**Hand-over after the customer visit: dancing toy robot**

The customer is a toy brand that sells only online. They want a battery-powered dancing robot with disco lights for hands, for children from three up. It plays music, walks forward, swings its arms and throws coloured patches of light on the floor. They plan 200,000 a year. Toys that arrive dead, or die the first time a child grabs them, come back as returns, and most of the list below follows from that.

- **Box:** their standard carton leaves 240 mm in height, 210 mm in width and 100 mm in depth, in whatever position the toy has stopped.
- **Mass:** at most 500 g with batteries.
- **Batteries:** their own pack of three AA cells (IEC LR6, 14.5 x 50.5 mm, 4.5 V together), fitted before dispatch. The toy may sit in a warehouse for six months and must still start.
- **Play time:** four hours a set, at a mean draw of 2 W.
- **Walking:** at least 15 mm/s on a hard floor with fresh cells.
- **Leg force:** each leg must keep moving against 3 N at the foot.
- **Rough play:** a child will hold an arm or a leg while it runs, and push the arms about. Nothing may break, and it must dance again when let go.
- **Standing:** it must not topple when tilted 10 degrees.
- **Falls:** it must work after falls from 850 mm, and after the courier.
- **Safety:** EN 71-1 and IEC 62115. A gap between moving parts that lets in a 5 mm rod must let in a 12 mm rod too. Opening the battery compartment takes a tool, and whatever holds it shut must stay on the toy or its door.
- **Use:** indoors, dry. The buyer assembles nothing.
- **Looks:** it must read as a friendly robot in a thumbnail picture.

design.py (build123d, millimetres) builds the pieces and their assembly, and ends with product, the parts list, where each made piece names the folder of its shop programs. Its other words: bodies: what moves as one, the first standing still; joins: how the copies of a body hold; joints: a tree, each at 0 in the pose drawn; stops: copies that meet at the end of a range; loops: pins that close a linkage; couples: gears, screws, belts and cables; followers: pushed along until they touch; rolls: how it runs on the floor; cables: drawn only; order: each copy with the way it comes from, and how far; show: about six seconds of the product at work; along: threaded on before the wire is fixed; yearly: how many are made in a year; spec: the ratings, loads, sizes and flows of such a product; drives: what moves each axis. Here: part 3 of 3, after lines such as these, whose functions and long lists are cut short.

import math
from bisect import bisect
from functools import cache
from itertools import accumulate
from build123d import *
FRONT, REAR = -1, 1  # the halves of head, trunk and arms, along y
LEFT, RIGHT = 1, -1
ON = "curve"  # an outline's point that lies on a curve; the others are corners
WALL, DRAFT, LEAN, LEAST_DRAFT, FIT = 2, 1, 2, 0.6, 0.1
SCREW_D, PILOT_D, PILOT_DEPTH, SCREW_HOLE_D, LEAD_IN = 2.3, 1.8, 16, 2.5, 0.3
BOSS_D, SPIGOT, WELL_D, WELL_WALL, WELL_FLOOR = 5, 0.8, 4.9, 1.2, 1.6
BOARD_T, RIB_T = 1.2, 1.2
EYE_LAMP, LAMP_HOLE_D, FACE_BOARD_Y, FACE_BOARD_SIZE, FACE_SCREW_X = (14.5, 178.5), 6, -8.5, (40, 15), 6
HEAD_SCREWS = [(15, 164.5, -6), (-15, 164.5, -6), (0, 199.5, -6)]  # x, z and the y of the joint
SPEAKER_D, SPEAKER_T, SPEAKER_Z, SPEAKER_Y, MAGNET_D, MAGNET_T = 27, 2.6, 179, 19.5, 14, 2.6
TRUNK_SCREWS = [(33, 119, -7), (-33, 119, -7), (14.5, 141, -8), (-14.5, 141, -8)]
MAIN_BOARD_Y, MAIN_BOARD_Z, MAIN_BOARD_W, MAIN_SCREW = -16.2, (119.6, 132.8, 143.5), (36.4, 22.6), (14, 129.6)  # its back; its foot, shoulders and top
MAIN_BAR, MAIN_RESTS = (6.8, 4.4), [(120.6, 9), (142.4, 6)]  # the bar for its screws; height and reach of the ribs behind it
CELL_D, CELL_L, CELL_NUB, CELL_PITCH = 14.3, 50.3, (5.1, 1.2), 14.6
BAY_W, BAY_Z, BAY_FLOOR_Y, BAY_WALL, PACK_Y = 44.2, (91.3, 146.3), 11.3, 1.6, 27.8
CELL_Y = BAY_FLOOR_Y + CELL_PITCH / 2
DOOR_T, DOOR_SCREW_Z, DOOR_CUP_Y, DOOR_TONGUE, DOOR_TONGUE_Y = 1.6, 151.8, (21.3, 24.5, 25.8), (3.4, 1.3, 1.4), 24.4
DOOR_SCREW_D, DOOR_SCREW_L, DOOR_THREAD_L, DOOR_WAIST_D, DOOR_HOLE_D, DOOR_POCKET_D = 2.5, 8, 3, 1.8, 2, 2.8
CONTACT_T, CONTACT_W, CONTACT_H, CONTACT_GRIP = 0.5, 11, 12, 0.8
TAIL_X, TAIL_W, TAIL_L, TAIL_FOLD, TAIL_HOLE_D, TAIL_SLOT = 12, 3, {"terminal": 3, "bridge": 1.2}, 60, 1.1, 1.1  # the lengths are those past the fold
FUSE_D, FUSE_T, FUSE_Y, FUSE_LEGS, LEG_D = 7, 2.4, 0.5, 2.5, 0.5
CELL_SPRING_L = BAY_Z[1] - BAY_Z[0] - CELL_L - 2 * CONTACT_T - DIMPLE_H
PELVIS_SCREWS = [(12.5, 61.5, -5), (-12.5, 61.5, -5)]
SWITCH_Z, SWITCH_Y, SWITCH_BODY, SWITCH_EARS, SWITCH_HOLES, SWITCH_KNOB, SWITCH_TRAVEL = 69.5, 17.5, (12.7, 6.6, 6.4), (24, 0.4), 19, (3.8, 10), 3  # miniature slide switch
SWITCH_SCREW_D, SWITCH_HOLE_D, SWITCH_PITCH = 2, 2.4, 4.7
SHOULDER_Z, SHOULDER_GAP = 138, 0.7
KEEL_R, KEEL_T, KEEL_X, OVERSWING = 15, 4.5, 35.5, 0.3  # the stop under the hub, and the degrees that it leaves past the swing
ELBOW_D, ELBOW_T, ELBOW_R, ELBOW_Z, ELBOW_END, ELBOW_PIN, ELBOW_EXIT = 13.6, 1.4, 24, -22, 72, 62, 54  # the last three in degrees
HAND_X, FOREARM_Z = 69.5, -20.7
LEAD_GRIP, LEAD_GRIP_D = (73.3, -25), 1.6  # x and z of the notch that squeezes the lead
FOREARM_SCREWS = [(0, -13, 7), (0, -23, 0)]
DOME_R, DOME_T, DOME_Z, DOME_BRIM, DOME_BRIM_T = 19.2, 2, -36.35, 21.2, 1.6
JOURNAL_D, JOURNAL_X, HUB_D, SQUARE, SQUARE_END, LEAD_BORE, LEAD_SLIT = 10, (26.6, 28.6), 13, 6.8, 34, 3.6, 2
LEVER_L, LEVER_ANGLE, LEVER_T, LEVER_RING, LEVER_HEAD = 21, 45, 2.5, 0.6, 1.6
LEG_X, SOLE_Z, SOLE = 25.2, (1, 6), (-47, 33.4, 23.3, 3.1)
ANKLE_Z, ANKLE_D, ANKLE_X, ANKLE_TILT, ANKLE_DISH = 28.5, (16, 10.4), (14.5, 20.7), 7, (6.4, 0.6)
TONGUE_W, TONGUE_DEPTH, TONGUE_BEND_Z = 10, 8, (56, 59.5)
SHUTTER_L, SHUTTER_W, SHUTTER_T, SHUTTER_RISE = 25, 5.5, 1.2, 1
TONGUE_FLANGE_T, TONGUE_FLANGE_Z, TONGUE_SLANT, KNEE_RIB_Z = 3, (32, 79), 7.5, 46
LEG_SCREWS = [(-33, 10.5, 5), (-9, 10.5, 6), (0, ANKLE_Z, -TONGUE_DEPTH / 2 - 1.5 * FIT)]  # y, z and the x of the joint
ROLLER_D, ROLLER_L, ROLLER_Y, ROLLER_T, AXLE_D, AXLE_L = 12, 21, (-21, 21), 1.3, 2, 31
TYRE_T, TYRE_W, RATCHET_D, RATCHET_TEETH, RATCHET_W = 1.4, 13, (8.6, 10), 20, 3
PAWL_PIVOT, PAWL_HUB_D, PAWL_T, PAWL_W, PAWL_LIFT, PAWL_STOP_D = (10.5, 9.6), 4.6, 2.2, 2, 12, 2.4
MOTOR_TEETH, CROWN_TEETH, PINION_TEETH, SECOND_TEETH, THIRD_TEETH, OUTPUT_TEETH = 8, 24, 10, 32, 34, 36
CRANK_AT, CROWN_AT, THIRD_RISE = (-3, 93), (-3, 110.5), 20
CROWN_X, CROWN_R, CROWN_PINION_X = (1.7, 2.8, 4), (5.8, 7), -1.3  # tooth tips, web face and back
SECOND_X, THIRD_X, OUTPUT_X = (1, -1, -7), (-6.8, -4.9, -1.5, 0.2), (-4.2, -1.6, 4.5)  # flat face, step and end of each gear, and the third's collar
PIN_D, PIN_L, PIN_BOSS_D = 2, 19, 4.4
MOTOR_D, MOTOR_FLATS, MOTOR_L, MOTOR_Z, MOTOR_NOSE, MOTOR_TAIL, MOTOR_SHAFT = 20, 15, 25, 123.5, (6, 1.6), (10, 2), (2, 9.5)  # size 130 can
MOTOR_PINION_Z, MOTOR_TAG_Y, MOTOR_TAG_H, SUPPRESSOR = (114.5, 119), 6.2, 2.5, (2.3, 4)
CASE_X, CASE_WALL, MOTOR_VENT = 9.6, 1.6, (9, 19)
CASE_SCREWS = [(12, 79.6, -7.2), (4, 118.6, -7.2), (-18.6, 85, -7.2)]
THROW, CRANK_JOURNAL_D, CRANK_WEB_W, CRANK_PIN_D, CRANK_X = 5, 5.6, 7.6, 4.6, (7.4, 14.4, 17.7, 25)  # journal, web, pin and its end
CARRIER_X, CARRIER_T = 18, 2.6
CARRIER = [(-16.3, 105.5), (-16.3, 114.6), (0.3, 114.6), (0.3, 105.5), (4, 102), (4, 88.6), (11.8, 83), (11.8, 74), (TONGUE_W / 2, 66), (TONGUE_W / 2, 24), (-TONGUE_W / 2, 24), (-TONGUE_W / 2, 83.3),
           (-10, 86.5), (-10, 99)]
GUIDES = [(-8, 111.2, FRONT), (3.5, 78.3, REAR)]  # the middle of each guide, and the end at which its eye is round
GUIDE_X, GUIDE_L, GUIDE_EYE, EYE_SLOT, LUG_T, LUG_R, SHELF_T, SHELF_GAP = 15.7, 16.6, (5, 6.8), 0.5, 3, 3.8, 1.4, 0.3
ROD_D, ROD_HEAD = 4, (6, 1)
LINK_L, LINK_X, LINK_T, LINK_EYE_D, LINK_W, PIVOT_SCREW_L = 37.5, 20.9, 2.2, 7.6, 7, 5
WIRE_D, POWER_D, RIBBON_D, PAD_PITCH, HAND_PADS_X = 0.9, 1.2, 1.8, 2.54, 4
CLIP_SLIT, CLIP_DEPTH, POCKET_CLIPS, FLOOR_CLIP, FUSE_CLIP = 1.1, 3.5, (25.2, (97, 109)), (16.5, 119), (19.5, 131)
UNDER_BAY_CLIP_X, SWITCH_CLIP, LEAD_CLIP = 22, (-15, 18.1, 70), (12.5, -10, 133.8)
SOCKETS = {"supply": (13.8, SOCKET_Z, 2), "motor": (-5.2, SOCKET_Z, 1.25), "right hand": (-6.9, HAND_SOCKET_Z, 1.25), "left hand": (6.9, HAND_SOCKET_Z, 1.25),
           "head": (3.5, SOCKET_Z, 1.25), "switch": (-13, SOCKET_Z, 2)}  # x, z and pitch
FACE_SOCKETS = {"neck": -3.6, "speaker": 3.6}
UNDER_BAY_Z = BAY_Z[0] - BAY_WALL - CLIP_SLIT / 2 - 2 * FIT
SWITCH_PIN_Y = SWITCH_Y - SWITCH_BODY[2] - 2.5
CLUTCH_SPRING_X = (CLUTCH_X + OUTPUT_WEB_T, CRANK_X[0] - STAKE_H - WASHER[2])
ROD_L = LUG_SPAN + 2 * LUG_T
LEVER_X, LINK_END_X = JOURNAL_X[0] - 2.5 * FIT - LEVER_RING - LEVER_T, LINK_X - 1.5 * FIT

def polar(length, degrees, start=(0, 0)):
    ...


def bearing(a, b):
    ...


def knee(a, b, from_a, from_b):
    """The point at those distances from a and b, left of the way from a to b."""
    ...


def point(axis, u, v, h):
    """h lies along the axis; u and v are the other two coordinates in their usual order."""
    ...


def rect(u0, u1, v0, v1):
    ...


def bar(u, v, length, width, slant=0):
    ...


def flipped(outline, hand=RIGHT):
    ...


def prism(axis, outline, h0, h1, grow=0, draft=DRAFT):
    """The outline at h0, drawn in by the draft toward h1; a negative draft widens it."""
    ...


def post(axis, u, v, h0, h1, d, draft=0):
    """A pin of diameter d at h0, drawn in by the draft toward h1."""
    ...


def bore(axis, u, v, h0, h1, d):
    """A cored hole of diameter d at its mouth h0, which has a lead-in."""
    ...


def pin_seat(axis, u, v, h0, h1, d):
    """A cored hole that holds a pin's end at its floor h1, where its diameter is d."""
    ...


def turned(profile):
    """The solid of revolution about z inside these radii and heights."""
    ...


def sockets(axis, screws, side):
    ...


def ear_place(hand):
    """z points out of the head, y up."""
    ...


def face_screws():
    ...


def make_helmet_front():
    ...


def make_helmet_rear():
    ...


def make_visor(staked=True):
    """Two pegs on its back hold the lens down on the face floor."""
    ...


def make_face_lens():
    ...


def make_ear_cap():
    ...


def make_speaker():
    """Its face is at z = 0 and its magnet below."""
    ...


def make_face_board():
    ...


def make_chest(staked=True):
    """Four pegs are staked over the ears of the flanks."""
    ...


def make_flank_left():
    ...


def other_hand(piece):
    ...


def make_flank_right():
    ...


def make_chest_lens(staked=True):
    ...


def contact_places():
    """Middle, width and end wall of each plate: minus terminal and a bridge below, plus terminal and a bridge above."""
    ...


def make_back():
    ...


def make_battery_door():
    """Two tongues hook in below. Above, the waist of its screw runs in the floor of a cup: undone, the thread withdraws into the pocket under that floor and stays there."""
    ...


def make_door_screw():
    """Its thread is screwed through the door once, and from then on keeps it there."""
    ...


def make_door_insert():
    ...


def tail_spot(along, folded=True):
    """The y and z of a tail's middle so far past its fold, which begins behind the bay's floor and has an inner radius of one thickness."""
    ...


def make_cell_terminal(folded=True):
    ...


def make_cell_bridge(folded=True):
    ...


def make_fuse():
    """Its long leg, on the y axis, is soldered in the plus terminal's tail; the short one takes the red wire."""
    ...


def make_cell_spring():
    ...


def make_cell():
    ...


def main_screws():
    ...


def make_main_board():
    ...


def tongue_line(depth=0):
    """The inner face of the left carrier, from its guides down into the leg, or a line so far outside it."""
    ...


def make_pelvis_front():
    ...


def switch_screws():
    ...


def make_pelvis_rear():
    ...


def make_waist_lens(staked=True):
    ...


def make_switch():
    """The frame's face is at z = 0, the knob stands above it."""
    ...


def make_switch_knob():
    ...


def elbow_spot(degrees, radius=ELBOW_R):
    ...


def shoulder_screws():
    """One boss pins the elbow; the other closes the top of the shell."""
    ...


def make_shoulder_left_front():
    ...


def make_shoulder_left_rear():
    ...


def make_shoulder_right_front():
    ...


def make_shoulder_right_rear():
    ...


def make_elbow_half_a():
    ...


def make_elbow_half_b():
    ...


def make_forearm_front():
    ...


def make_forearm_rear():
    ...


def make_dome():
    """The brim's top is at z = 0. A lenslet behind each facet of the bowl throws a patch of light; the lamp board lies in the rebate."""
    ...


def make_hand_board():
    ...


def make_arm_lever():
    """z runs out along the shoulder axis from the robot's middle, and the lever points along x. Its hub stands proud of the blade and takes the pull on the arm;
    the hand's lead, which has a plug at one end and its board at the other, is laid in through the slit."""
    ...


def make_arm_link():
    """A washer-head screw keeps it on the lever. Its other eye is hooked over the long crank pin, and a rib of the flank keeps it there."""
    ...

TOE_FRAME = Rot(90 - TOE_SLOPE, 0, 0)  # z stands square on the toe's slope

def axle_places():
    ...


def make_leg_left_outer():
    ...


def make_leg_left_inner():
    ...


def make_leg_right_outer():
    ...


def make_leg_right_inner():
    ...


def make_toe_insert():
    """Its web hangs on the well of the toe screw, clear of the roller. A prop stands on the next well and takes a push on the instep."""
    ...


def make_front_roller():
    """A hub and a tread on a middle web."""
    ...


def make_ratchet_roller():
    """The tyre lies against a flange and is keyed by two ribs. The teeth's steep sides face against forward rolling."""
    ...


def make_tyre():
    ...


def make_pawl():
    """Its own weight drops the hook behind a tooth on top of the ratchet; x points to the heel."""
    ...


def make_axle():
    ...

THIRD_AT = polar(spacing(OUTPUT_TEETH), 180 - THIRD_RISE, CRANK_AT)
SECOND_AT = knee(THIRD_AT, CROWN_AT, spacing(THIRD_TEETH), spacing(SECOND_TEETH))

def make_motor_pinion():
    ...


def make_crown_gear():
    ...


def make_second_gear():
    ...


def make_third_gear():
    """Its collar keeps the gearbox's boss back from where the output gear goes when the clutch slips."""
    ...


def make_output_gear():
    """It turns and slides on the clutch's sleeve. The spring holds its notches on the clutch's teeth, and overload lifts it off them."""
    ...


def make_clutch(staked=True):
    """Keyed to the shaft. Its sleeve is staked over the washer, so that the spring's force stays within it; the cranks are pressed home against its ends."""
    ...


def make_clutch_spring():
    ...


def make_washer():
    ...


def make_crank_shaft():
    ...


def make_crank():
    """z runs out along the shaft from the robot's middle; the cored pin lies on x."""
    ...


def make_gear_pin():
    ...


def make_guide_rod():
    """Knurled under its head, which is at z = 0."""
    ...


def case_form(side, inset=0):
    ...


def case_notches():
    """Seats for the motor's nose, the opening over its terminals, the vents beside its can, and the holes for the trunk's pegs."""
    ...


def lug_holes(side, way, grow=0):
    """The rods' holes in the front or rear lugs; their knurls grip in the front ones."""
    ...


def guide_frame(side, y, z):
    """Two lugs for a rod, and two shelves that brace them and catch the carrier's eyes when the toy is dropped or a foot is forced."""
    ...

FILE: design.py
def board_stands(side):
    """On the motor's sleeve: the bar and boss for a screw of the main board, the ribs behind that board, and the fork that grips the hand's lead."""
    (x, z), (deep, high), (clip_x, clip_y, clip_z) = MAIN_SCREW, MAIN_BAR, LEAD_CLIP
    sleeve_y = CROWN_AT[0] - MOTOR_D / 2 - CASE_WALL
    stand = prism("X", rect(sleeve_y, MAIN_BOARD_Y + deep, z - high / 2, z + high / 2), 0, side * (x + BOSS_D / 2), draft=LEAST_DRAFT)
    boss = post("Y", side * x, z, sleeve_y + 0.5, MAIN_BOARD_Y, high - 4 * FIT, DRAFT)
    rests = [prism("X", rect(MAIN_BOARD_Y, clip_y, at - RIB_T / 2, at + RIB_T / 2), 0, side * long, draft=LEAST_DRAFT) for at, long in MAIN_RESTS]
    fork = prism("X", rect(clip_y - RIB_T, clip_y + FIT, z, clip_z + LEAD_GRIP_D / 2 + RIB_T + FIT), 0, side * (clip_x + 2), draft=LEAST_DRAFT)
    return [stand, boss, *rests, fork - prism("X", bar(clip_y, clip_z, 5, LEAD_GRIP_D), side * (clip_x - RIBBON_D / 2), side * (clip_x + 3), draft=-LEAST_DRAFT)]


def board_holes(side):
    """The pilot for the main board's screw, and the pocket that cores out the bar beside it."""
    (x, z), floor = MAIN_SCREW, MAIN_BOARD_Y + MAIN_BAR[0] - RIB_T
    return [bore("Y", side * x, z, MAIN_BOARD_Y, floor, PILOT_D), prism("Y", bar(side * (x - 3.8), z, 3, 2), MAIN_BOARD_Y, floor - 2 * FIT)]


def case_half(side, inside):
    """inside: what stands in the gear chamber besides the bosses of the gear pins. The crank's bearing reaches out to its web."""
    mouth = side * (CRANK_X[1] - 3 * FIT)
    ends = [(CROWN_AT, (CROWN_PINION_X, CROWN_X[2])), (SECOND_AT, SECOND_X), (THIRD_AT, THIRD_X)]
    faces = [(at, side * (max(side * x for x in xs) + 2 * FIT)) for at, xs in ends]
    outside = [*(guide_frame(side, y, z) for y, z, _ in GUIDES), *board_stands(side)]
    with BuildPart() as case:
        add([case_form(side), post("X", *CRANK_AT, mouth, side * (CASE_X - 0.5), CRANK_JOURNAL_D + 3, -DRAFT), *outside, *(post("X", *at, side * (CASE_X - 0.5), side * (PIN_L / 2 + 1.4), PIN_BOSS_D + 0.4) for at, _ in faces)])
        add(case_form(side, CASE_WALL).solids(), mode=Mode.SUBTRACT)
        add([*(post("X", *at, x, side * (CASE_X - 1), PIN_BOSS_D, -LEAST_DRAFT) for at, x in faces), *inside])
        add([pin_seat("X", *at, x, side * (PIN_L / 2 + 2 * FIT), PIN_D + FIT / 2) for at, x in faces], mode=Mode.SUBTRACT)
        add([bore("X", *CRANK_AT, mouth, side * (CASE_X - CASE_WALL - FIT), CRANK_JOURNAL_D + 1.5 * FIT), *case_notches(), *lug_holes(side, FRONT, 0.2), *lug_holes(side, REAR, 0.2), *board_holes(side)], mode=Mode.SUBTRACT)
    return case.part


def make_gearbox_left():
    with BuildPart() as case:
        add(case_half(LEFT, [post("X", y, z, x - SPIGOT, CASE_X - 1, BOSS_D, -LEAST_DRAFT) for y, z, x in CASE_SCREWS]))
        add([bore("X", y, z, x - SPIGOT, CASE_X - CASE_WALL, PILOT_D) for y, z, x in CASE_SCREWS], mode=Mode.SUBTRACT)
    return case.part


def make_gearbox_right():
    with BuildPart() as case:
        add(case_half(RIGHT, [post("X", y, z, x, 1 - CASE_X, WELL_D + 2 * WELL_WALL) for y, z, x in CASE_SCREWS]))
        add(sockets("X", CASE_SCREWS, RIGHT), mode=Mode.SUBTRACT)
    return case.part


def guide_bores(way, reach_out=0):
    """The bores of the two front or rear eyes. Only the foremost and the hindmost eye are round and carry the weight, so no error of pitch can clamp the rods; the other two are upright slots."""
    d, bores = ROD_D + 1.5 * FIT, []
    for y, z, round_end in GUIDES:
        ends = y + way * (GUIDE_L / 2 - GUIDE_EYE[0] - reach_out), y + way * (GUIDE_L / 2 + reach_out)
        slot = [(*polar(d / 2, a + k, (GUIDE_X, z + up * EYE_SLOT / 2)), *[ON] * (k == 90)) for up, a in ((1, 0), (-1, 180)) for k in (0, 90, 180)]
        bores.append(post("Y", GUIDE_X, z, *ends, d) if way == round_end else prism("Y", slot, *ends, draft=0))
    return bores


def shutter_section():
    _, upper, lower, _ = tongue_line(TONGUE_DEPTH / 2)
    up = bearing(lower, upper)
    return bar(*polar((TONGUE_DEPTH - SHUTTER_W) / 2 - FIT, up - 90, polar(SHUTTER_RISE, up, lower)), SHUTTER_T, SHUTTER_W, up)


def shutter(way):
    """A wing on the tongue, just outside the pelvis. It covers the hip slot, so that the gap which the stroke opens never admits a 5 mm rod."""
    return prism("Y", shutter_section(), way * (TONGUE_W / 2 - 0.5), way * SHUTTER_L / 2, draft=LEAST_DRAFT)


@cache
def make_carrier_left():
    """The crank pin runs in the slot. Two flanges make a channel of the tongue where it bends out to the leg."""
    inner, web, (_, upper, lower, _) = tongue_line(), tongue_line(CARRIER_T), tongue_line(TONGUE_DEPTH)
    flange = [(web[0][0], TONGUE_FLANGE_Z[1]), polar(TONGUE_SLANT, bearing(lower, upper), lower), lower, (lower[0], KNEE_RIB_Z - 2), (web[3][0], TONGUE_FLANGE_Z[0]), web[2], web[1]]
    channel = prism("X", bar(0, KNEE_RIB_Z, TONGUE_W - 2 * TONGUE_FLANGE_T, 80), CARRIER_X, LEG_X + TONGUE_DEPTH, draft=-LEAST_DRAFT)
    tongue, plate = (prism("X", outline, CARRIER_X, LEG_X + TONGUE_DEPTH, draft=LEAST_DRAFT) for outline in (bar(0, KNEE_RIB_Z, TONGUE_W, 78), CARRIER))
    with BuildPart() as carrier:
        add(plate & prism("Y", inner + web[::-1], -20, 20, draft=0))
        add(((tongue & prism("Y", flange, -20, 20, draft=0)) - channel).solids())
        add([prism("X", bar(y + way * (GUIDE_L - GUIDE_EYE[0]) / 2, z, *GUIDE_EYE), CARRIER_X, GUIDE_X - GUIDE_EYE[1] / 2, draft=LEAST_DRAFT) for y, z, _ in GUIDES for way in (FRONT, REAR)])
        add([shutter(FRONT), shutter(REAR)])
        with BuildSketch(Plane.YZ.offset(CARRIER_X)):
            with Locations(CRANK_AT):
                SlotCenterToCenter(2 * THROW + 1, CRANK_PIN_D + 2 * FIT, rotation=90)
            with Locations((0, ANKLE_Z)):
                Circle(BOSS_D / 2 + FIT)
        extrude(amount=LEG_X, mode=Mode.SUBTRACT)
        add([*guide_bores(FRONT), *guide_bores(REAR)], mode=Mode.SUBTRACT)
    return carrier.part


def make_carrier_right():
    return other_hand(make_carrier_left())


def make_motor():
    """The shaft points down from the face at z = 0."""
    with BuildPart() as motor:
        with BuildSketch():
            Circle(MOTOR_D / 2)
            Rectangle(MOTOR_FLATS, MOTOR_D, mode=Mode.INTERSECT)
        extrude(amount=MOTOR_L)
        add([post("Z", 0, 0, 0, -MOTOR_NOSE[1], MOTOR_NOSE[0]), post("Z", 0, 0, MOTOR_L, MOTOR_L + MOTOR_TAIL[1], MOTOR_TAIL[0])])
        with Locations((0, 0, MOTOR_L)), GridLocations(0, 2 * MOTOR_TAG_Y, 1, 2):
            Box(2, 0.4, MOTOR_TAG_H, align=(Align.CENTER, Align.CENTER, Align.MIN))
        add(post("Z", 0, 0, -MOTOR_NOSE[1], MOTOR_L, MOTOR_SHAFT[0] + FIT / 2), mode=Mode.SUBTRACT)
    return motor.part


def make_suppressor():
    """The capacitor that quenches the brushes' sparks; its legs stand on the motor's tags at z = 0."""
    (d, long), high = SUPPRESSOR, 0.8
    with BuildPart() as capacitor:
        add([post("Y", 0, high, -long / 2, long / 2, d), post("Y", 0, high, -MOTOR_TAG_Y - LEG_D, MOTOR_TAG_Y + LEG_D, LEG_D)])
        add([post("Z", 0, way * MOTOR_TAG_Y, 0, high, LEG_D - FIT) for way in (1, -1)])
    return capacitor.part


def make_motor_shaft():
    with BuildPart() as shaft:
        add(post("Z", 0, 0, -MOTOR_SHAFT[1], MOTOR_L, MOTOR_SHAFT[0]))
    return shaft.part


def tapping_screw(length, head_d=4.4, head_h=1.9, d=SCREW_D):
    with BuildPart() as screw:
        add(turned([(0.1 * d, -length), (d / 2, 0.8 * d - length), (d / 2, 0), (head_d / 2, 0), (head_d / 2, head_h * 0.55), (0.63 * d, head_h)]))
        with Locations((0, 0, head_h)), PolarLocations(0, 2, angular_range=180):
            Box(d, 0.5, 1.6, mode=Mode.SUBTRACT)
    return screw.part


# ---------------------------------------------------------------- Places
def facing(origin, z_dir, x_dir=None):
    return Location(Plane(origin, x_dir=x_dir, z_dir=z_dir))


def across(x, at, degrees=0, hand=LEFT):
    """z points to that hand's side, and x lies at that angle from the robot's y toward its z."""
    return facing((x, *at), (hand, 0, 0), (0, *polar(1, degrees)))


def meshed(at, teeth, mate_at, mate_teeth, mate_turn):
    """The turn at which a gear's gap meets its mate's tooth."""
    way = bearing(mate_at, at)
    return way + 180 - (180 - (way - mate_turn) * mate_teeth) / teeth


def crank_pin(degrees):
    return polar(THROW, degrees, CRANK_AT)


def lever_pin(degrees):
    return knee(crank_pin(degrees), (0, SHOULDER_Z), LINK_L, LEVER_L)


def swing(degrees):
    """How far an arm stands forward when its crank is at that angle."""
    return (180 + LEVER_ANGLE - bearing((0, SHOULDER_Z), lever_pin(degrees)) + 180) % 360 - 180


CRANK_TURN = {LEFT: -90, RIGHT: 90}
THIRD_TURN = meshed(THIRD_AT, PINION_TEETH, CRANK_AT, OUTPUT_TEETH, CRANK_TURN[RIGHT])
SECOND_TURN = meshed(SECOND_AT, PINION_TEETH, THIRD_AT, THIRD_TEETH, THIRD_TURN)
CROWN_TURN = meshed(CROWN_AT, PINION_TEETH, SECOND_AT, SECOND_TEETH, SECOND_TURN)
MOTOR_TURN = 180 / MOTOR_TEETH - (CROWN_TURN - 90) * CROWN_TEETH / MOTOR_TEETH
RATIO = CROWN_TEETH / MOTOR_TEETH * SECOND_TEETH * THIRD_TEETH * OUTPUT_TEETH / PINION_TEETH**3
HANDS = {LEFT: "left", RIGHT: "right"}
FRONT_STOP = round(max(swing(a) for a in range(360)) + OVERSWING, 1)  # the rear stop is at 0, with the arm hanging
TAIL_HOLE = [a + b for a, b in zip(tail_spot(TAIL_L["terminal"] / 2), (BAY_FLOOR_Y, 0))]  # y, and height over the bay's end wall
FUSE_Z = BAY_Z[1] - TAIL_HOLE[1]
ARM = {hand: Pos(0, 0, SHOULDER_Z) * Rot(-swing(CRANK_TURN[hand]), 0, 0) for hand in HANDS}
CUFFS = {hand: ARM[hand] * Pos(hand * HAND_X, 0, FOREARM_Z) for hand in HANDS}
LEG = {hand: Pos(hand * LEG_X, 0, 0) for hand in HANDS}
CELLS = [(-CELL_PITCH, 1), (0, -1), (CELL_PITCH, 1)]  # x, and the way that the plus pole points


def seated(axis, screws, side, depth=SPIGOT + WELL_FLOOR):
    return [facing(point(axis, u, v, h + side * depth), point(axis, 0, 0, side)) for u, v, h in screws]


SCREWS = {
    "head": seated("Y", HEAD_SCREWS, REAR),
    "trunk": seated("Y", TRUNK_SCREWS, REAR),
    "pelvis": seated("Y", PELVIS_SCREWS, REAR),
    "gearbox": seated("X", CASE_SCREWS, RIGHT),
    **{f"{name} shoulder": [ARM[hand] * s for s in seated("Y", flipped(shoulder_screws(), hand), REAR)] for hand, name in HANDS.items()},
    **{f"{name} forearm": [CUFFS[hand] * s for s in seated("Y", FOREARM_SCREWS, REAR)] for hand, name in HANDS.items()},
    **{f"{name} leg": [LEG[hand] * s for s in seated("X", [(y, z, hand * x) for y, z, x in LEG_SCREWS], -hand)] for hand, name in HANDS.items()},
}
SHORT_SCREWS = {
    "face board": seated("Y", face_screws(), REAR, BOARD_T),
    "main board": seated("Y", main_screws(), FRONT, BOARD_T),
}
SWITCH_SCREWS = seated("Y", switch_screws(), FRONT, SWITCH_EARS[1])
PIVOT_SCREWS = [across(hand * LINK_END_X, lever_pin(turn), 0, -hand) for hand, turn in CRANK_TURN.items()]

if __name__ == "__main__":
    ear, terminal, bridge, cell_spring, cell = make_ear_cap(), make_cell_terminal(), make_cell_bridge(), make_cell_spring(), make_cell()
    elbow_a, elbow_b, forearm_front, forearm_rear = make_elbow_half_a(), make_elbow_half_b(), make_forearm_front(), make_forearm_rear()

    dome, hand_board, lever, link, crank = make_dome(), make_hand_board(), make_arm_lever(), make_arm_link(), make_crank()
    toe, roller, ratchet, tyre, pawl, axle = make_toe_insert(), make_front_roller(), make_ratchet_roller(), make_tyre(), make_pawl(), make_axle()
    gear_pin, rod = make_gear_pin(), make_guide_rod()
    screw, short_screw, switch_screw, pivot_screw = tapping_screw(8), tapping_screw(6), tapping_screw(6, 3.8, 1.7, SWITCH_SCREW_D), tapping_screw(PIVOT_SCREW_L, 6.4, 1.4)
    plates = [(Pos(x, BAY_FLOOR_Y, BAY_Z[end]) * Rot(0, 180 * end, 0), wide) for x, wide, end in contact_places()]
    assembly = Compound(children=[
        Location() * make_chest(),  # Chest-1
        Location() * make_back(),  # Back-1
        Location() * make_flank_left(),  # Left flank-1
        Location() * make_flank_right(),  # Right flank-1
        Location() * make_chest_lens(),  # Chest lens-1
        Location() * make_pelvis_front(),  # Pelvis front-1
        Location() * make_pelvis_rear(),  # Pelvis rear-1
        Location() * make_waist_lens(),  # Waist lens-1
        Location() * make_helmet_front(),  # Helmet front-1
        Location() * make_helmet_rear(),  # Helmet rear-1
        Location() * make_visor(),  # Visor-1
        Location() * make_face_lens(),  # Face lens-1
        *[ear_place(hand) * ear for hand in HANDS],  # Ear cap
        facing((0, SPEAKER_Y, SPEAKER_Z), (0, 1, 0)) * make_speaker(),  # Speaker-1
        facing((0, FACE_BOARD_Y, EYE_LAMP[1]), (0, -1, 0), (1, 0, 0)) * make_face_board(),  # Face board-1
        facing((0, MAIN_BOARD_Y, MAIN_SCREW[1]), (0, -1, 0), (1, 0, 0)) * make_main_board(),  # Main board-1
        facing((0, SWITCH_Y, SWITCH_Z), (0, 1, 0), (1, 0, 0)) * make_switch(),  # Switch-1
        facing((SWITCH_TRAVEL / 2, SWITCH_Y, SWITCH_Z), (0, 1, 0), (1, 0, 0)) * make_switch_knob(),  # Switch knob-1
        Location() * make_battery_door(),  # Battery door-1
        facing((0, DOOR_CUP_Y[2], DOOR_SCREW_Z), (0, 1, 0)) * make_door_screw(),  # Door screw-1
        facing((0, DOOR_CUP_Y[0], DOOR_SCREW_Z), (0, 1, 0)) * make_door_insert(),  # Door insert-1
        Pos(TAIL_X, 0, FUSE_Z) * make_fuse(),  # Fuse-1
        *[place * terminal for place, wide in plates if wide == CONTACT_W],  # Cell terminal
        *[place * bridge for place, wide in plates if wide != CONTACT_W],  # Cell bridge
        *[facing((x, CELL_Y, BAY_Z[way < 0] + way * CONTACT_T), (0, 0, way)) * cell_spring for x, way in CELLS],  # Cell spring
        *[facing((x, CELL_Y, BAY_Z[way < 0] + way * (CONTACT_T + CELL_SPRING_L)), (0, 0, way)) * cell for x, way in CELLS],  # Cell
        Location() * make_gearbox_left(),  # Left gearbox half-1
        Location() * make_gearbox_right(),  # Right gearbox half-1
        Pos(0, CROWN_AT[0], MOTOR_Z) * make_motor(),  # Motor-1
        Pos(0, CROWN_AT[0], MOTOR_Z) * make_motor_shaft(),  # Motor shaft-1
        Pos(0, CROWN_AT[0], MOTOR_Z + MOTOR_L + MOTOR_TAG_H) * make_suppressor(),  # Suppressor-1
        Pos(0, CROWN_AT[0], MOTOR_PINION_Z[0]) * Rot(0, 0, MOTOR_TURN) * make_motor_pinion(),  # Motor pinion-1
        across(0, CROWN_AT, CROWN_TURN) * make_crown_gear(),  # Crown gear-1
        across(0, SECOND_AT, SECOND_TURN) * make_second_gear(),  # Second gear-1
        across(0, THIRD_AT, THIRD_TURN) * make_third_gear(),  # Third gear-1
        *[across(-PIN_L / 2, at) * gear_pin for at in (CROWN_AT, SECOND_AT, THIRD_AT)],  # Gear pin
        across(0, CRANK_AT, CRANK_TURN[RIGHT]) * make_output_gear(),  # Output gear-1
        across(0, CRANK_AT, CRANK_TURN[RIGHT]) * make_clutch(),  # Clutch-1
        across(CLUTCH_SPRING_X[0], CRANK_AT) * make_clutch_spring(),  # Clutch spring-1
        across(CLUTCH_SPRING_X[1], CRANK_AT) * make_washer(),  # Washer-1
        across(0, CRANK_AT, CRANK_TURN[RIGHT]) * make_crank_shaft(),  # Crank shaft-1
        *[across(0, CRANK_AT, CRANK_TURN[hand], hand) * crank for hand in HANDS],  # Crank
        *[place * pivot_screw for place in PIVOT_SCREWS],  # Pivot screw
        *[facing((hand * GUIDE_X, y - ROD_L / 2, z), (0, -1, 0)) * rod for hand in HANDS for y, z, _ in GUIDES],  # Guide rod
        Location() * make_carrier_left(),  # Left carrier-1
        Location() * make_carrier_right(),  # Right carrier-1
        *[across(hand * LINK_X, crank_pin(turn), bearing(crank_pin(turn), lever_pin(turn)), hand) * link for hand, turn in CRANK_TURN.items()],  # Arm link
        *[ARM[hand] * across(0, (0, 0), 180 + LEVER_ANGLE, hand) * lever for hand in HANDS],  # Arm lever
        ARM[LEFT] * make_shoulder_left_front(),  # Left shoulder front-1
        ARM[LEFT] * make_shoulder_left_rear(),  # Left shoulder rear-1
        ARM[RIGHT] * make_shoulder_right_front(),  # Right shoulder front-1
        ARM[RIGHT] * make_shoulder_right_rear(),  # Right shoulder rear-1
        *[ARM[hand] * Rot(0, 0, 90 - 90 * hand) * elbow_a for hand in HANDS],  # Elbow half A
        *[ARM[hand] * Rot(0, 0, 90 - 90 * hand) * elbow_b for hand in HANDS],  # Elbow half B
        *[CUFFS[hand] * forearm_front for hand in HANDS],  # Forearm front
        *[CUFFS[hand] * forearm_rear for hand in HANDS],  # Forearm rear
        *[CUFFS[hand] * Pos(0, 0, DOME_Z) * dome for hand in HANDS],  # Dome
        *[CUFFS[hand] * facing((0, 0, DOME_Z), (0, 0, -1), (hand, 0, 0)) * hand_board for hand in HANDS],  # Hand board
        LEG[LEFT] * make_leg_left_outer(),  # Left leg outer-1
        LEG[LEFT] * make_leg_left_inner(),  # Left leg inner-1
        LEG[RIGHT] * make_leg_right_outer(),  # Right leg outer-1
        LEG[RIGHT] * make_leg_right_inner(),  # Right leg inner-1
        *[LEG[hand] * TOE_FRAME * toe for hand in HANDS],  # Toe insert
        *[LEG[hand] * across(-AXLE_L / 2, at) * axle for hand in HANDS for at in axle_places()],  # Axle
        *[LEG[hand] * across(0, axle_places()[0]) * roller for hand in HANDS],  # Front roller
        *[LEG[hand] * across(0, axle_places()[1]) * ratchet for hand in HANDS],  # Ratchet roller
        *[LEG[hand] * across(0, axle_places()[1]) * tyre for hand in HANDS],  # Tyre
        *[LEG[hand] * across(0, PAWL_PIVOT) * pawl for hand in HANDS],  # Pawl
        *[place * screw for places in SCREWS.values() for place in places],  # Screw
        *[place * short_screw for places in SHORT_SCREWS.values() for place in places],  # Short screw
        *[place * switch_screw for place in SWITCH_SCREWS],  # Switch screw
    ])


# ---------------------------------------------------------------- The product
def copies(name, *numbers):
    return [f"{name}-{n}" for n in numbers]


def screws_of(group):
    name, table = ("Screw", SCREWS) if group in SCREWS else ("Short screw", SHORT_SCREWS)
    owners = [key for key, places in table.items() for _ in places]
    return [f"{name}-{k + 1}" for k, key in enumerate(owners) if key == group]


def put(what, way=None, travel=30):
    return {"put": [what] if isinstance(what, str) else what, **({"from": list(way), "travel": travel} if way else {})}


def made(material, finish, *names, **more):
    return {name: {"folder": name.lower().replace(" ", "_"), "material": material, "finish": finish, **more} for name in names}


def hinge(name, on, at, axis=(1, 0, 0), **more):
    return {"name": name, "type": "hinge", "on": on, "moves": name, "at": list(at), "axis": list(axis), **more}


def lead(colour, d, *spots):
    """A wire through (body, place) spots; it leaves each toward the next."""
    places = [Vector(p) for _, p in spots]
    ways = [(places[min(k + 1, len(places) - 1)] - p).normalized() if k == 0 else (p - places[k - 1]).normalized() + ((places[k + 1] - p).normalized() if k + 1 < len(places) else Vector()) for k, p in enumerate(places)]
    return {"d": d, "finish": f"{colour} plastic", "through": [[body, [round(v, 2) for v in p], [round(v, 3) for v in way.normalized()]] for (body, _), p, way in zip(spots, places, ways)]}


def fixed(*places):
    return [("frame", p) for p in places]


def socket(name, pin=0):
    """The first two spots of a wire that leaves a socket of the main board; pin counts pitches from its middle."""
    x, z, pitch = SOCKETS[name]
    return [(x + pin * pitch, MAIN_BOARD_Y - BOARD_T - lift, z) for lift in (0.6, 3.4 * pitch + 1)]


def face_socket(name, pin=0):
    return [(pin * SOCKETS["head"][2], FACE_BOARD_Y + lift, EYE_LAMP[1] + FACE_SOCKETS[name]) for lift in (0.6, 7)]


def hand_lead(hand):
    """Over the main board's shoulder to the fork on the gearbox, a bow of slack, then through journal, shoulder and elbow, past their bosses, to the lamp board."""
    arm = [(LEVER_X + 2, 0), (SQUARE_END + 5, 0), (47.5, 2.6), elbow_spot(ELBOW_END, ELBOW_R + 3.7), elbow_spot(ELBOW_PIN - 3, ELBOW_R + 4), elbow_spot(30, ELBOW_R + 3.5), (LEAD_GRIP[0], ELBOW_Z), LEAD_GRIP,
           (HAND_X + 4, FOREARM_Z + FOREARM_SCREWS[0][1]), (HAND_X + 5, FOREARM_Z + FOREARM_SCREWS[1][1]), (HAND_X + HAND_PADS_X, FOREARM_Z + DOME_Z + 0.2)]
    chest = [(hand * x, y, z) for x, y, z in ((10, -24.6, 134), (12.9, -21.5, 134.3), (12.7, -16, 134), LEAD_CLIP, (12.5, -4, 132.8), (14, 1.8, 133.3), (17.8, 1.5, 136), (21, 0, SHOULDER_Z - 0.3))]
    return lead("white", RIBBON_D, *fixed(*socket(f"{HANDS[hand]} hand"), *chest), *[(f"{HANDS[hand]} arm", (ARM[hand] * Pos(hand * x, 0, z)).position) for x, z in arm])


def to_floor_clip(name, k):
    """From a power socket under the main board's edge and over the upper guide to the clip on the bay's floor; k is 0 or 1 for the two wires."""
    hand, (x, z), floor = math.copysign(1, SOCKETS[name][0]), FLOOR_CLIP, BAY_FLOOR_Y - BAY_WALL
    inner, y = 12.4 + 1.4 * k, floor - 0.8 - POWER_D * k
    pin = hand * (k - 0.5) if name == "supply" else -k
    return [*socket(name, pin), *((hand * u, v, w) for u, v, w in ((inner, -26.6, 120.4), (inner, -23.6, 118.4), (inner, -19, 118.2), (inner, -8, 118.2), (inner, 2 - k, 118.6), (x - 1.5, y, z), (x, y, z)))]


def down_the_pocket(hand, k):
    """Through the two clips beside the bay, well behind crank and link, then through the clip under the bay and in over the carrier."""
    (x, (low, high)), y = POCKET_CLIPS, BAY_FLOOR_Y + CLIP_DEPTH - 1.7 - POWER_D * k
    way = [(21.5, 8.8 - POWER_D * k, 118.3), (x, 9.6 - POWER_D * k, 115.5), (x, y, high + 2), (x, y, high), (x, y, low), (x, y, 91.5), (24, y, UNDER_BAY_Z), (UNDER_BAY_CLIP_X, y, UNDER_BAY_Z), (CARRIER_X - 1, y, UNDER_BAY_Z)]
    return [(hand * u, v, w) for u, v, w in way]


def to_switch(k):
    """Down behind the lower guide, through the clip in the pelvis, and round to a pin of the switch."""
    (x, y, z), side = SWITCH_CLIP, POWER_D * k
    held = y + CLIP_DEPTH - 0.7 - side
    return [(-13.6 + side, 13.6 - side, 88.8), (-12.8 + side, 16.4, 88.2), (-13.8 + side, 20.4, 86.6), (-14.8 + side, 21.8, 82), (-15 + side, 21.6, 74), (x, held, z + 0.6), (x, held - 0.2, z - 0.8), (x, 17.6, 66.8 + side),
            (-13.4, 12.6, 67.2 + side), (-9, 8 - side, SWITCH_Z - 0.6 + side), *[(-3, 5.6, SWITCH_Z)] * k, (SWITCH_PITCH * (k - 1), SWITCH_PIN_Y, SWITCH_Z)]


def over_the_board(name, pin):
    """Up the middle of the main board, over its top edge, and up into the neck beside the motor."""
    hand = math.copysign(1, SOCKETS[name][0])
    way = [(2.4, -25.2, 130.5), (2.4, -24.2, 137), (5.6, -20.8, 142.2), (8.2, -16.8, 144.8), (9, -12.6, 146.2), (9, -11.8, 150.2), (7.2, -9.4, 151.9)]
    return [*socket(name, pin), *((hand * x + pin * WIRE_D, y, z) for x, y, z in way)]


TO_LEFT, TO_RIGHT, AHEAD, BEHIND = (1, 0, 0), (-1, 0, 0), (0, -1, 0), (0, 1, 0)
RATCHET_STEP = math.pi * ROLLER_D / RATCHET_TEETH
LOST_MOTION = 1.2  # at a foot, from the play of guides, slot and the tongue's seat
STRIDE = 2 * (2 * THROW - LOST_MOTION) // RATCHET_STEP * RATCHET_STEP  # a foot gains whole teeth in each turn of the crank
SIDES = [(hand, name, name.capitalize(), k + 1) for k, (hand, name) in enumerate(HANDS.items())]
MOTOR_NAME, SWITCH_NAME = "130 brushed DC motor 3-6 V 1.5 W, 9000 rpm under load, knurled 2 mm shaft", "miniature slide switch SPDT with mounting ears, 10 mm knob, 5 A 28 V DC"
WHITE, BLACK, BLUE, NATURAL = "#f4f3f8 plastic", "#0e0e10 plastic", "#1a20b4 translucent plastic", "#efeadc plastic"


def arm_steps(hand, name, title, k):
    """The lamp comes with its lead and plug. The lead is laid in the open elbow and through the lever's slit before the rear halves close on it."""
    front, rear = ("A", "B")[::hand]
    return [put(f"{title} shoulder front-1"), put(f"Elbow half {front}-{k}", arm_back(hand)), put(f"Forearm front-{k}", [-v for v in arm_back(hand)]),
            {"group": f"{name} lamp", "steps": [put(f"Dome-{k}"), put(f"Hand board-{k}", ARM[hand].z_axis.direction, 10)]}, put(f"@{name} lamp", arm_back(hand), 50),
            {"group": f"{name} lever", "steps": [put(f"Arm lever-{k}"), put(f"Arm link-{k}", (-hand, 0, 0), 10), put(f"Pivot screw-{k}", (-hand, 0, 0), 10)]}, put(f"@{name} lever", arm_back(hand), 50),
            put(f"Elbow half {rear}-{k}", arm_back(hand)), put(f"Forearm rear-{k}", arm_back(hand), 50), put(f"{title} shoulder rear-1", arm_back(hand)),
            put(screws_of(f"{name} forearm") + screws_of(f"{name} shoulder"), arm_back(hand))]


def hook_on(hand, name):
    """The link is hooked over its crank pin, and the arm swung down about that pin into the back's collar."""
    return {"put": [f"@{name} arm"], "turn": {"at": [0, *crank_pin(CRANK_TURN[hand])], "axis": [1, 0, 0], "angle": 8}, "path": [[hand * (CRANK_X[3] - LINK_X + FIT), 0, 0], [0, -60, 0]]}


def arm_back(hand):
    return tuple(ARM[hand].y_axis.direction)


def leg_steps(hand, name, title, k):
    inward = (-hand, 0, 0)
    return [put(f"{title} leg outer-1"), put(copies("Axle", 3 * k - 2, 3 * k - 1, 3 * k), inward, 40), put(f"Front roller-{k}", inward, 40),
            {"group": f"{name} drive roller", "steps": [put(f"Ratchet roller-{k}"), put(f"Tyre-{k}", TO_RIGHT)]},
            *[put(f"@{name} drive roller", inward, 40), put(f"Pawl-{k}", inward, 40)][::-hand],
            put(f"Toe insert-{k}", inward, 40), put(f"{title} carrier-1", inward), put(f"{title} leg inner-1", inward, 40), put(screws_of(f"{name} leg"), inward)]


product = {
    "name": "HT-01 dancing robot with disco-light hands",
    "yearly": 200000,
    "pieces": {
        **made("ABS", WHITE, "Chest", set=True),
        **made("ABS", WHITE, "Back", "Battery door", "Pelvis front", "Pelvis rear", "Helmet front", "Helmet rear", "Forearm front", "Forearm rear"),
        **made("ABS", WHITE, *(f"{title} {part}" for title in ("Left", "Right") for part in ("shoulder front", "shoulder rear", "leg outer", "leg inner", "gearbox half"))),
        **made("acetal (POM)", WHITE, "Left carrier", "Right carrier"),
        **made("ABS", BLACK, "Left flank", "Right flank", "Ear cap", "Elbow half A", "Elbow half B", "Toe insert"),
        **made("ABS", BLACK, "Visor", set=True),
        **made("PS", BLUE, "Chest lens", "Waist lens", set=True),
        **made("PS", BLUE, "Face lens"),
        **made("PC", "clear", "Dome"),
        **made("acetal (POM)", NATURAL, "Motor pinion", "Crown gear", "Second gear", "Third gear", "Output gear", "Crank", "Arm link", "Arm lever", "Front roller", "Ratchet roller", "Pawl"),
        **made("acetal (POM)", NATURAL, "Clutch", set=True),
        **made("TPE", "grey rubber", "Tyre"),
        **made("cold-heading steel C10C", "nickel", "Guide rod", "Gear pin", "Axle"),
        **made("free-cutting steel 11SMnPb30", "nickel", "Crank shaft"),
        **made("steel DC01", "nickel", "Cell terminal", "Cell bridge", set=True),
        **made("spring steel", "nickel", "Cell spring"),
        **made("spring steel", "blackened steel", "Clutch spring"),
        **made("FR4", "green", "Main board", "Face board"),
        **made("FR4", "white", "Hand board"),
        "Motor": {"bought": MOTOR_NAME, "finish": "zinc steel", "material": "steel", "grams": 17},
        "Motor shaft": {"bought": MOTOR_NAME, "finish": "steel", "material": "steel", "grams": 0.8},
        "Switch": {"bought": SWITCH_NAME, "finish": "nickel", "material": "steel", "grams": 2},
        "Switch knob": {"bought": SWITCH_NAME, "finish": BLACK, "material": "plastic", "grams": 0.2},
        "Speaker": {"bought": "speaker 27 mm 8 ohm 0.5 W", "finish": "zinc steel", "material": "steel", "grams": 6},
        "Cell": {"bought": "CELL AA", "grams": 23},
        "Fuse": {"bought": "radial resettable PTC fuse 16 V, 0.75 A hold, 1.5 A trip", "finish": "#d8b43c plastic", "material": "plastic", "grams": 0.3},
        "Suppressor": {"bought": "axial ceramic capacitor 100 nF 50 V", "finish": "#c88a3c plastic", "material": "ceramic", "grams": 0.1},
        "Door insert": {"bought": "INSERT M2.5x4"},
        "Door screw": {"bought": "captive pan head screw M2.5 x 8, waisted shank, 3 mm of thread", "finish": "nickel", "material": "steel", "grams": 0.4,
                       "threads": [{"male": True, "d": DOOR_SCREW_D, "pitch": 0.45, "from": [0, 0, DOOR_THREAD_L - DOOR_SCREW_L], "to": [0, 0, -DOOR_SCREW_L]}]},
        "Washer": {"bought": "ISO7089 M5"},
        "Screw": {"bought": "TAPPING 2.3x8"},
        "Short screw": {"bought": "TAPPING 2.3x6"},
        "Switch screw": {"bought": "TAPPING 2x6"},
        "Pivot screw": {"bought": "washer-head tapping screw PWA 2.3 x 5", "finish": "nickel", "material": "steel", "grams": 0.4,
                        "threads": [{"male": True, "d": SCREW_D, "pitch": -1, "from": [0, 0, 0], "to": [0, 0, -PIVOT_SCREW_L]}]},
    },
    "bodies": {
        "frame": ["Chest-1", "Back-1"],
        # The output gear goes with the crank only while the clutch holds; under overload it lifts 0.8 mm and turns on alone
        "crank": ["Crank shaft-1", *copies("Crank", 1, 2), "Output gear-1", "Clutch-1", "Clutch spring-1", "Washer-1"],
        "third gear": ["Third gear-1"], "second gear": ["Second gear-1"], "crown gear": ["Crown gear-1"], "rotor": ["Motor shaft-1", "Motor pinion-1"], "switch": ["Switch knob-1"],
        **{body: members for hand, name, title, k in SIDES for body, members in {
            f"{name} arm": [f"{title} shoulder front-1", f"{title} shoulder rear-1", *(f"{p}-{k}" for p in ("Arm lever", "Elbow half A", "Elbow half B", "Forearm front", "Forearm rear", "Dome", "Hand board")),
                            f"Pivot screw-{k}", *screws_of(f"{name} shoulder"), *screws_of(f"{name} forearm")],
            f"{name} link": [f"Arm link-{k}"],
            f"{name} leg": [f"{title} carrier-1", f"{title} leg outer-1", f"{title} leg inner-1", f"Toe insert-{k}", *copies("Axle", 3 * k - 2, 3 * k - 1, 3 * k), *screws_of(f"{name} leg")],
            f"{name} front roller": [f"Front roller-{k}"], f"{name} rear roller": [f"Ratchet roller-{k}", f"Tyre-{k}"], f"{name} pawl": [f"Pawl-{k}"],
        }.items()},
    },
    "joins": [
        ["Visor-1", "Helmet front-1", "stake"], ["Chest lens-1", "Chest-1", "stake"], ["Waist lens-1", "Pelvis front-1", "stake"], ["Speaker-1", "Helmet rear-1", "glue"],
        *([plate, "Back-1", "stake"] for plate in copies("Cell terminal", 1, 2) + copies("Cell bridge", 1, 2)),
        ["Cell spring-1", "Cell terminal-1", "solder"], ["Cell spring-2", "Cell bridge-2", "solder"], ["Cell spring-3", "Cell bridge-1", "solder"],
        ["Fuse-1", "Cell terminal-2", "solder"], ["Suppressor-1", "Motor-1", "solder"], ["Door insert-1", "Back-1", "press"],
        # The pinion sits on the motor's knurl; clutch and cranks are keyed by the hexagon; the tyres are stretched on over two ribs
        ["Motor pinion-1", "Motor shaft-1", "press"], ["Clutch-1", "Washer-1", "stake"], ["Clutch-1", "Crank shaft-1", "press"],
        *(join for hand, name, title, k in SIDES for join in (
            ["Chest-1", f"{title} flank-1", "stake"], [f"Crank-{k}", "Crank shaft-1", "press"], [f"Tyre-{k}", f"Ratchet roller-{k}", "press"],
            *([rod, f"{title} gearbox half-1", "press"] for rod in copies("Guide rod", 2 * k - 1, 2 * k)))),
    ],
    "joints": [
        hinge("crank", "frame", (0, *CRANK_AT)), hinge("third gear", "frame", (0, *THIRD_AT)), hinge("second gear", "frame", (0, *SECOND_AT)), hinge("crown gear", "frame", (0, *CROWN_AT)),
        hinge("rotor", "frame", (0, CROWN_AT[0], MOTOR_Z), (0, 0, 1)),
        {"name": "switch", "type": "slide", "on": "frame", "moves": "switch", "at": [0, SWITCH_Y, SWITCH_Z], "axis": [1, 0, 0], "range": [-SWITCH_TRAVEL, 0]},
        *(joint for hand, name, title, k in SIDES for now in [swing(CRANK_TURN[hand])] for joint in (
            {"name": f"{name} leg", "type": "slide", "on": "frame", "moves": f"{name} leg", "at": [hand * GUIDE_X, *GUIDES[1][:2]], "axis": [0, -1, 0], "range": [-THROW, THROW]},
            hinge(f"{name} arm", "frame", (hand * JOURNAL_X[1], 0, SHOULDER_Z), (-1, 0, 0), range=[round(-now, 2), round(FRONT_STOP - now, 2)]),
            hinge(f"{name} link", "crank", (hand * (LINK_X + LINK_T / 2), *crank_pin(CRANK_TURN[hand]))),
            hinge(f"{name} front roller", f"{name} leg", (hand * LEG_X, *axle_places()[0])),
            hinge(f"{name} rear roller", f"{name} leg", (hand * LEG_X, *axle_places()[1])),
            hinge(f"{name} pawl", f"{name} leg", (hand * LEG_X, *PAWL_PIVOT), range=[-0.5, PAWL_LIFT]))),
    ],
    "stops": [
        *({"joint": "switch", "at": at, "between": ["Switch knob-1", "Switch-1"]} for at in (-SWITCH_TRAVEL, 0)),
        *({"joint": f"{name} pawl", "at": PAWL_LIFT, "between": [f"Pawl-{k}", f"{title} leg {'outer' if hand == LEFT else 'inner'}-1"]} for hand, name, title, k in SIDES),
        *({"joint": f"{name} arm", "at": round(at - swing(CRANK_TURN[hand]), 2), "between": [f"{title} shoulder front-1", shell]} for hand, name, title, k in SIDES for at, shell in ((0, "Back-1"), (FRONT_STOP, "Chest-1"))),
    ],
    "loops": [loop for hand, name, title, k in SIDES for loop in (
        {"between": [f"{name} leg", "crank"], "type": "slot", "along": [0, 0, 1], "at": [hand * (CARRIER_X + CARRIER_T / 2), *crank_pin(CRANK_TURN[hand])], "axis": [1, 0, 0]},
        {"between": [f"{name} link", f"{name} arm"], "at": [hand * (LINK_X + LINK_T / 2), *lever_pin(CRANK_TURN[hand])], "axis": [1, 0, 0]})],
    "couples": [
        {"follows": "third gear", "drive": "crank", "ratio": -OUTPUT_TEETH / PINION_TEETH, "between": ["Third gear-1", "Output gear-1"]},
        {"follows": "second gear", "drive": "third gear", "ratio": -THIRD_TEETH / PINION_TEETH, "between": ["Second gear-1", "Third gear-1"]},
        {"follows": "crown gear", "drive": "second gear", "ratio": -SECOND_TEETH / PINION_TEETH, "between": ["Crown gear-1", "Second gear-1"]},
        {"follows": "rotor", "drive": "crown gear", "ratio": -CROWN_TEETH / MOTOR_TEETH, "between": ["Motor pinion-1", "Crown gear-1"]},
    ],
    "followers": [{"joint": f"{name} pawl", "between": [f"Pawl-{k}", f"Ratchet roller-{k}"], "toward": -1} for hand, name, title, k in SIDES],
    "rolls": {"along": [0, -1, 0], "wheels": [[f"{name} {end} roller", f"{piece}-{k}"] for hand, name, title, k in SIDES for end, piece in (("front", "Front roller"), ("rear", "Tyre"))]},
    # 0.8 mN m at 9000 rpm through 117.5:1 at 60%. Greased (friction 0.1), the clutch begins to lift at 69 mN m under 8.4 N of its spring, and jumps at the peak under 10.3 N.
    # The guides span 28 mm, 93 mm above the floor, so the crank pin gives 1.7 times the force at a foot: 3 N at both feet takes 50 mN m.
    "drives": [{"joint": "crank", "by": ["Motor-1", "Motor shaft-1"], "rated": 0.055, "peak": 0.085, "speed": round(9000 * 6 / RATIO), "brake": False}],
    # Supply: one rail, 4.5 V from three AA cells, 0.45 A in the mean and 0.7 A with the clutch slipping. The fuse on the plus terminal guards all wires; red and black go to J1 (JST PH, 2 ways, 2 A).
    # The slide switch, on J6 (JST PH, 3 ways), breaks the plus side and so stops everything; Q3 blocks reversed cells.
    # Motor: Q1 and flyback diode D1, a twisted pair on J2 (PicoBlade, 2 ways, 1 A), 100 nF at each end. It takes 0.3 A at its rating, 0.4 A on the slipping clutch and 0.95 A stalled; its own fuse F1 holds 0.4 A and trips by 0.8 A.
    # Head: three blue wires from J5 (PicoBlade, 3 ways) up the neck to a socket of the face board, which has the eyes and the socket for the speaker's yellow pair; Q2 drives the speaker.
    # Hands: three outputs of U1, the like sockets J3 and J4 (PicoBlade, 4 ways), a four-core lead through each arm. There is no brake, encoder, sensor or fan.
    "cables": [
        lead("red", POWER_D, *fixed(*to_floor_clip("supply", 0), (18, 8.9, 119.2), (19.3, 8.8, 121), (FUSE_CLIP[0], 8.8, 126), (FUSE_CLIP[0], 8.8, FUSE_CLIP[1]), (20, 8.7, 141), (18.4, 7.6, 146.2), (14.4, 5.2, 147.6), (13.4, 5.4, 150.2),
                                    (TAIL_X, FUSE_Y + FUSE_D / 2 + 1.6, FUSE_Z + FUSE_LEGS))),
        lead("black", POWER_D, *fixed(*to_floor_clip("supply", 1), *down_the_pocket(LEFT, 1), (-4, 11.9, 88.6), (-9.6, 10.2, 88.2), (-TAIL_X, TAIL_HOLE[0], BAY_Z[0] + TAIL_HOLE[1]))),
        *(lead("red", POWER_D, *fixed(*to_floor_clip("switch", k), *down_the_pocket(RIGHT, k), *to_switch(k))) for k in (0, 1)),
        lead("red", WIRE_D, *fixed(*over_the_board("motor", 0.5), (-3.4, -9.2, 151.6), (-0.7, CROWN_AT[0] - MOTOR_TAG_Y, MOTOR_Z + MOTOR_L + 2.3))),
        lead("black", WIRE_D, *fixed(*over_the_board("motor", -0.5), (-6.8, -3, 151.9), (-3.4, 2.4, 151.6), (-0.7, CROWN_AT[0] + MOTOR_TAG_Y, MOTOR_Z + MOTOR_L + 2.3))),
        *(lead("blue", WIRE_D, *fixed(*over_the_board("head", pin), *((x + pin * WIRE_D, y, z) for x, y, z in ((5.6, -4.6, 152.4), (5, -2, 156), (4, 2.5, 164), (1.5, 3, 171))), *face_socket("neck", pin)[::-1])) for pin in (1, 0, -1)),
        *(lead("yellow", WIRE_D, *fixed(*face_socket("speaker", pin / 2), (4 * pin, 3, 188), (9 * pin, 7, 181), (6 * pin, 11, 171), (3 * pin, SPEAKER_Y - SPEAKER_T - 0.2, SPEAKER_Z - 10))) for pin in (1, -1)),
        *(hand_lead(hand) for hand in HANDS),
    ],
    "order": [
        # The back lies open in a nest, with the rear of the pelvis pushed on. The leads of bay and switch are pressed into their clips.
        put("Back-1"), put("Door insert-1", BEHIND, 10),
        {"group": "minus terminal", "steps": [put("Cell terminal-1"), put("Cell spring-1", (0, 0, 1), 10)]},
        {"group": "lower bridge", "steps": [put("Cell bridge-1"), put("Cell spring-3", (0, 0, 1), 10)]},
        {"group": "upper bridge", "steps": [put("Cell bridge-2"), put("Cell spring-2", (0, 0, -1), 10)]},
        *(put(what, BEHIND) for what in ("Cell terminal-2", "@minus terminal", "@lower bridge", "@upper bridge")), put("Fuse-1", AHEAD),
        {"group": "seat", "steps": [put("Pelvis rear-1"), put(["Switch-1", "Switch knob-1"], AHEAD, 40), put(copies("Switch screw", 1, 2), AHEAD, 40)]}, put("@seat", BEHIND, 60),
        {"group": "drive", "steps": [
            put("Left gearbox half-1"), put(copies("Gear pin", 1, 2, 3), TO_RIGHT), put("Crown gear-1", TO_RIGHT),
            {"group": "motor", "steps": [put(["Motor-1", "Motor shaft-1"]), put("Motor pinion-1", (0, 0, -1), 10), put("Suppressor-1", (0, 0, 1), 10)]}, put("@motor", TO_RIGHT), put("Second gear-1", TO_RIGHT),
            {"group": "clutch", "steps": [put("Clutch-1"), *(put(piece, TO_LEFT) for piece in ("Output gear-1", "Clutch spring-1", "Washer-1")), put("Crank shaft-1", TO_RIGHT)]}, put("Crank-1", TO_LEFT),
            *(put(piece, TO_RIGHT, 45) for piece in ("@clutch", "Third gear-1", "Right gearbox half-1", screws_of("gearbox"), "Crank-2")),
            put("Main board-1", AHEAD), put(screws_of("main board"), AHEAD),
            *(step for hand, name, title, k in SIDES for step in (
                {"group": f"{name} leg", "steps": leg_steps(hand, name, title, k)}, put(f"@{name} leg", (hand, 0, 0)), put(copies("Guide rod", 2 * k - 1, 2 * k), AHEAD, 45)))]},
        put("@drive", AHEAD, 70),
        *(step for hand, name, title, k in SIDES for step in ({"group": f"{name} arm", "steps": arm_steps(hand, name, title, k)}, hook_on(hand, name))),
        # The main board now lies uppermost and in the open: all six plugs go in, and the head's lead is laid in the neck. Chest and pelvis front have no wires.
        {"group": "chest", "steps": [put("Chest-1"), put("Chest lens-1", AHEAD, 10), put(["Left flank-1", "Right flank-1"], BEHIND, 45)]}, put("@chest", AHEAD, 70),
        {"group": "belly", "steps": [put("Pelvis front-1"), put("Waist lens-1", AHEAD, 10)]}, put("@belly", AHEAD, 70), put(screws_of("trunk") + screws_of("pelvis"), BEHIND, 45),
        {"group": "face", "steps": [put("Helmet front-1"), put("Face lens-1", AHEAD, 15), put("Visor-1", AHEAD, 20), put("Face board-1", BEHIND, 20), put(screws_of("face board"), BEHIND, 20), put(copies("Ear cap", 1, 2), BEHIND, 25)]},
        put("@face", AHEAD, 50),
        # The neck's lead and the speaker are plugged into the back of the face board
        {"group": "hood", "steps": [put("Helmet rear-1"), put("Speaker-1", AHEAD)]}, put("@hood", BEHIND, 50), put(screws_of("head"), BEHIND, 35),
        *(put(cell, BEHIND) for cell in copies("Cell", 1, 2, 3)), {"put": ["Battery door-1"], "path": [[0, 0, DOOR_TONGUE[2] + 0.2], [0, 15, 0]]}, put("Door screw-1", BEHIND, 15),
    ],
    "show": [{"move": {"switch": -SWITCH_TRAVEL}, "seconds": 0.4}, {"light": True, "seconds": 0.5}, {"move": {"crank": 6 * 360, "roll": round(6 * STRIDE)}, "seconds": 4.7, "steady": True}],
    "spec": {"size": [185, None, 210], "grams": 419, "volts": 4.5, "watts": 2, "run_hours": 4,
             "work": [{"drive": "crank", "by": "motor", "out": "left leg", "travel": 2 * THROW, "newtons": 3, "rated": 55}]},
}
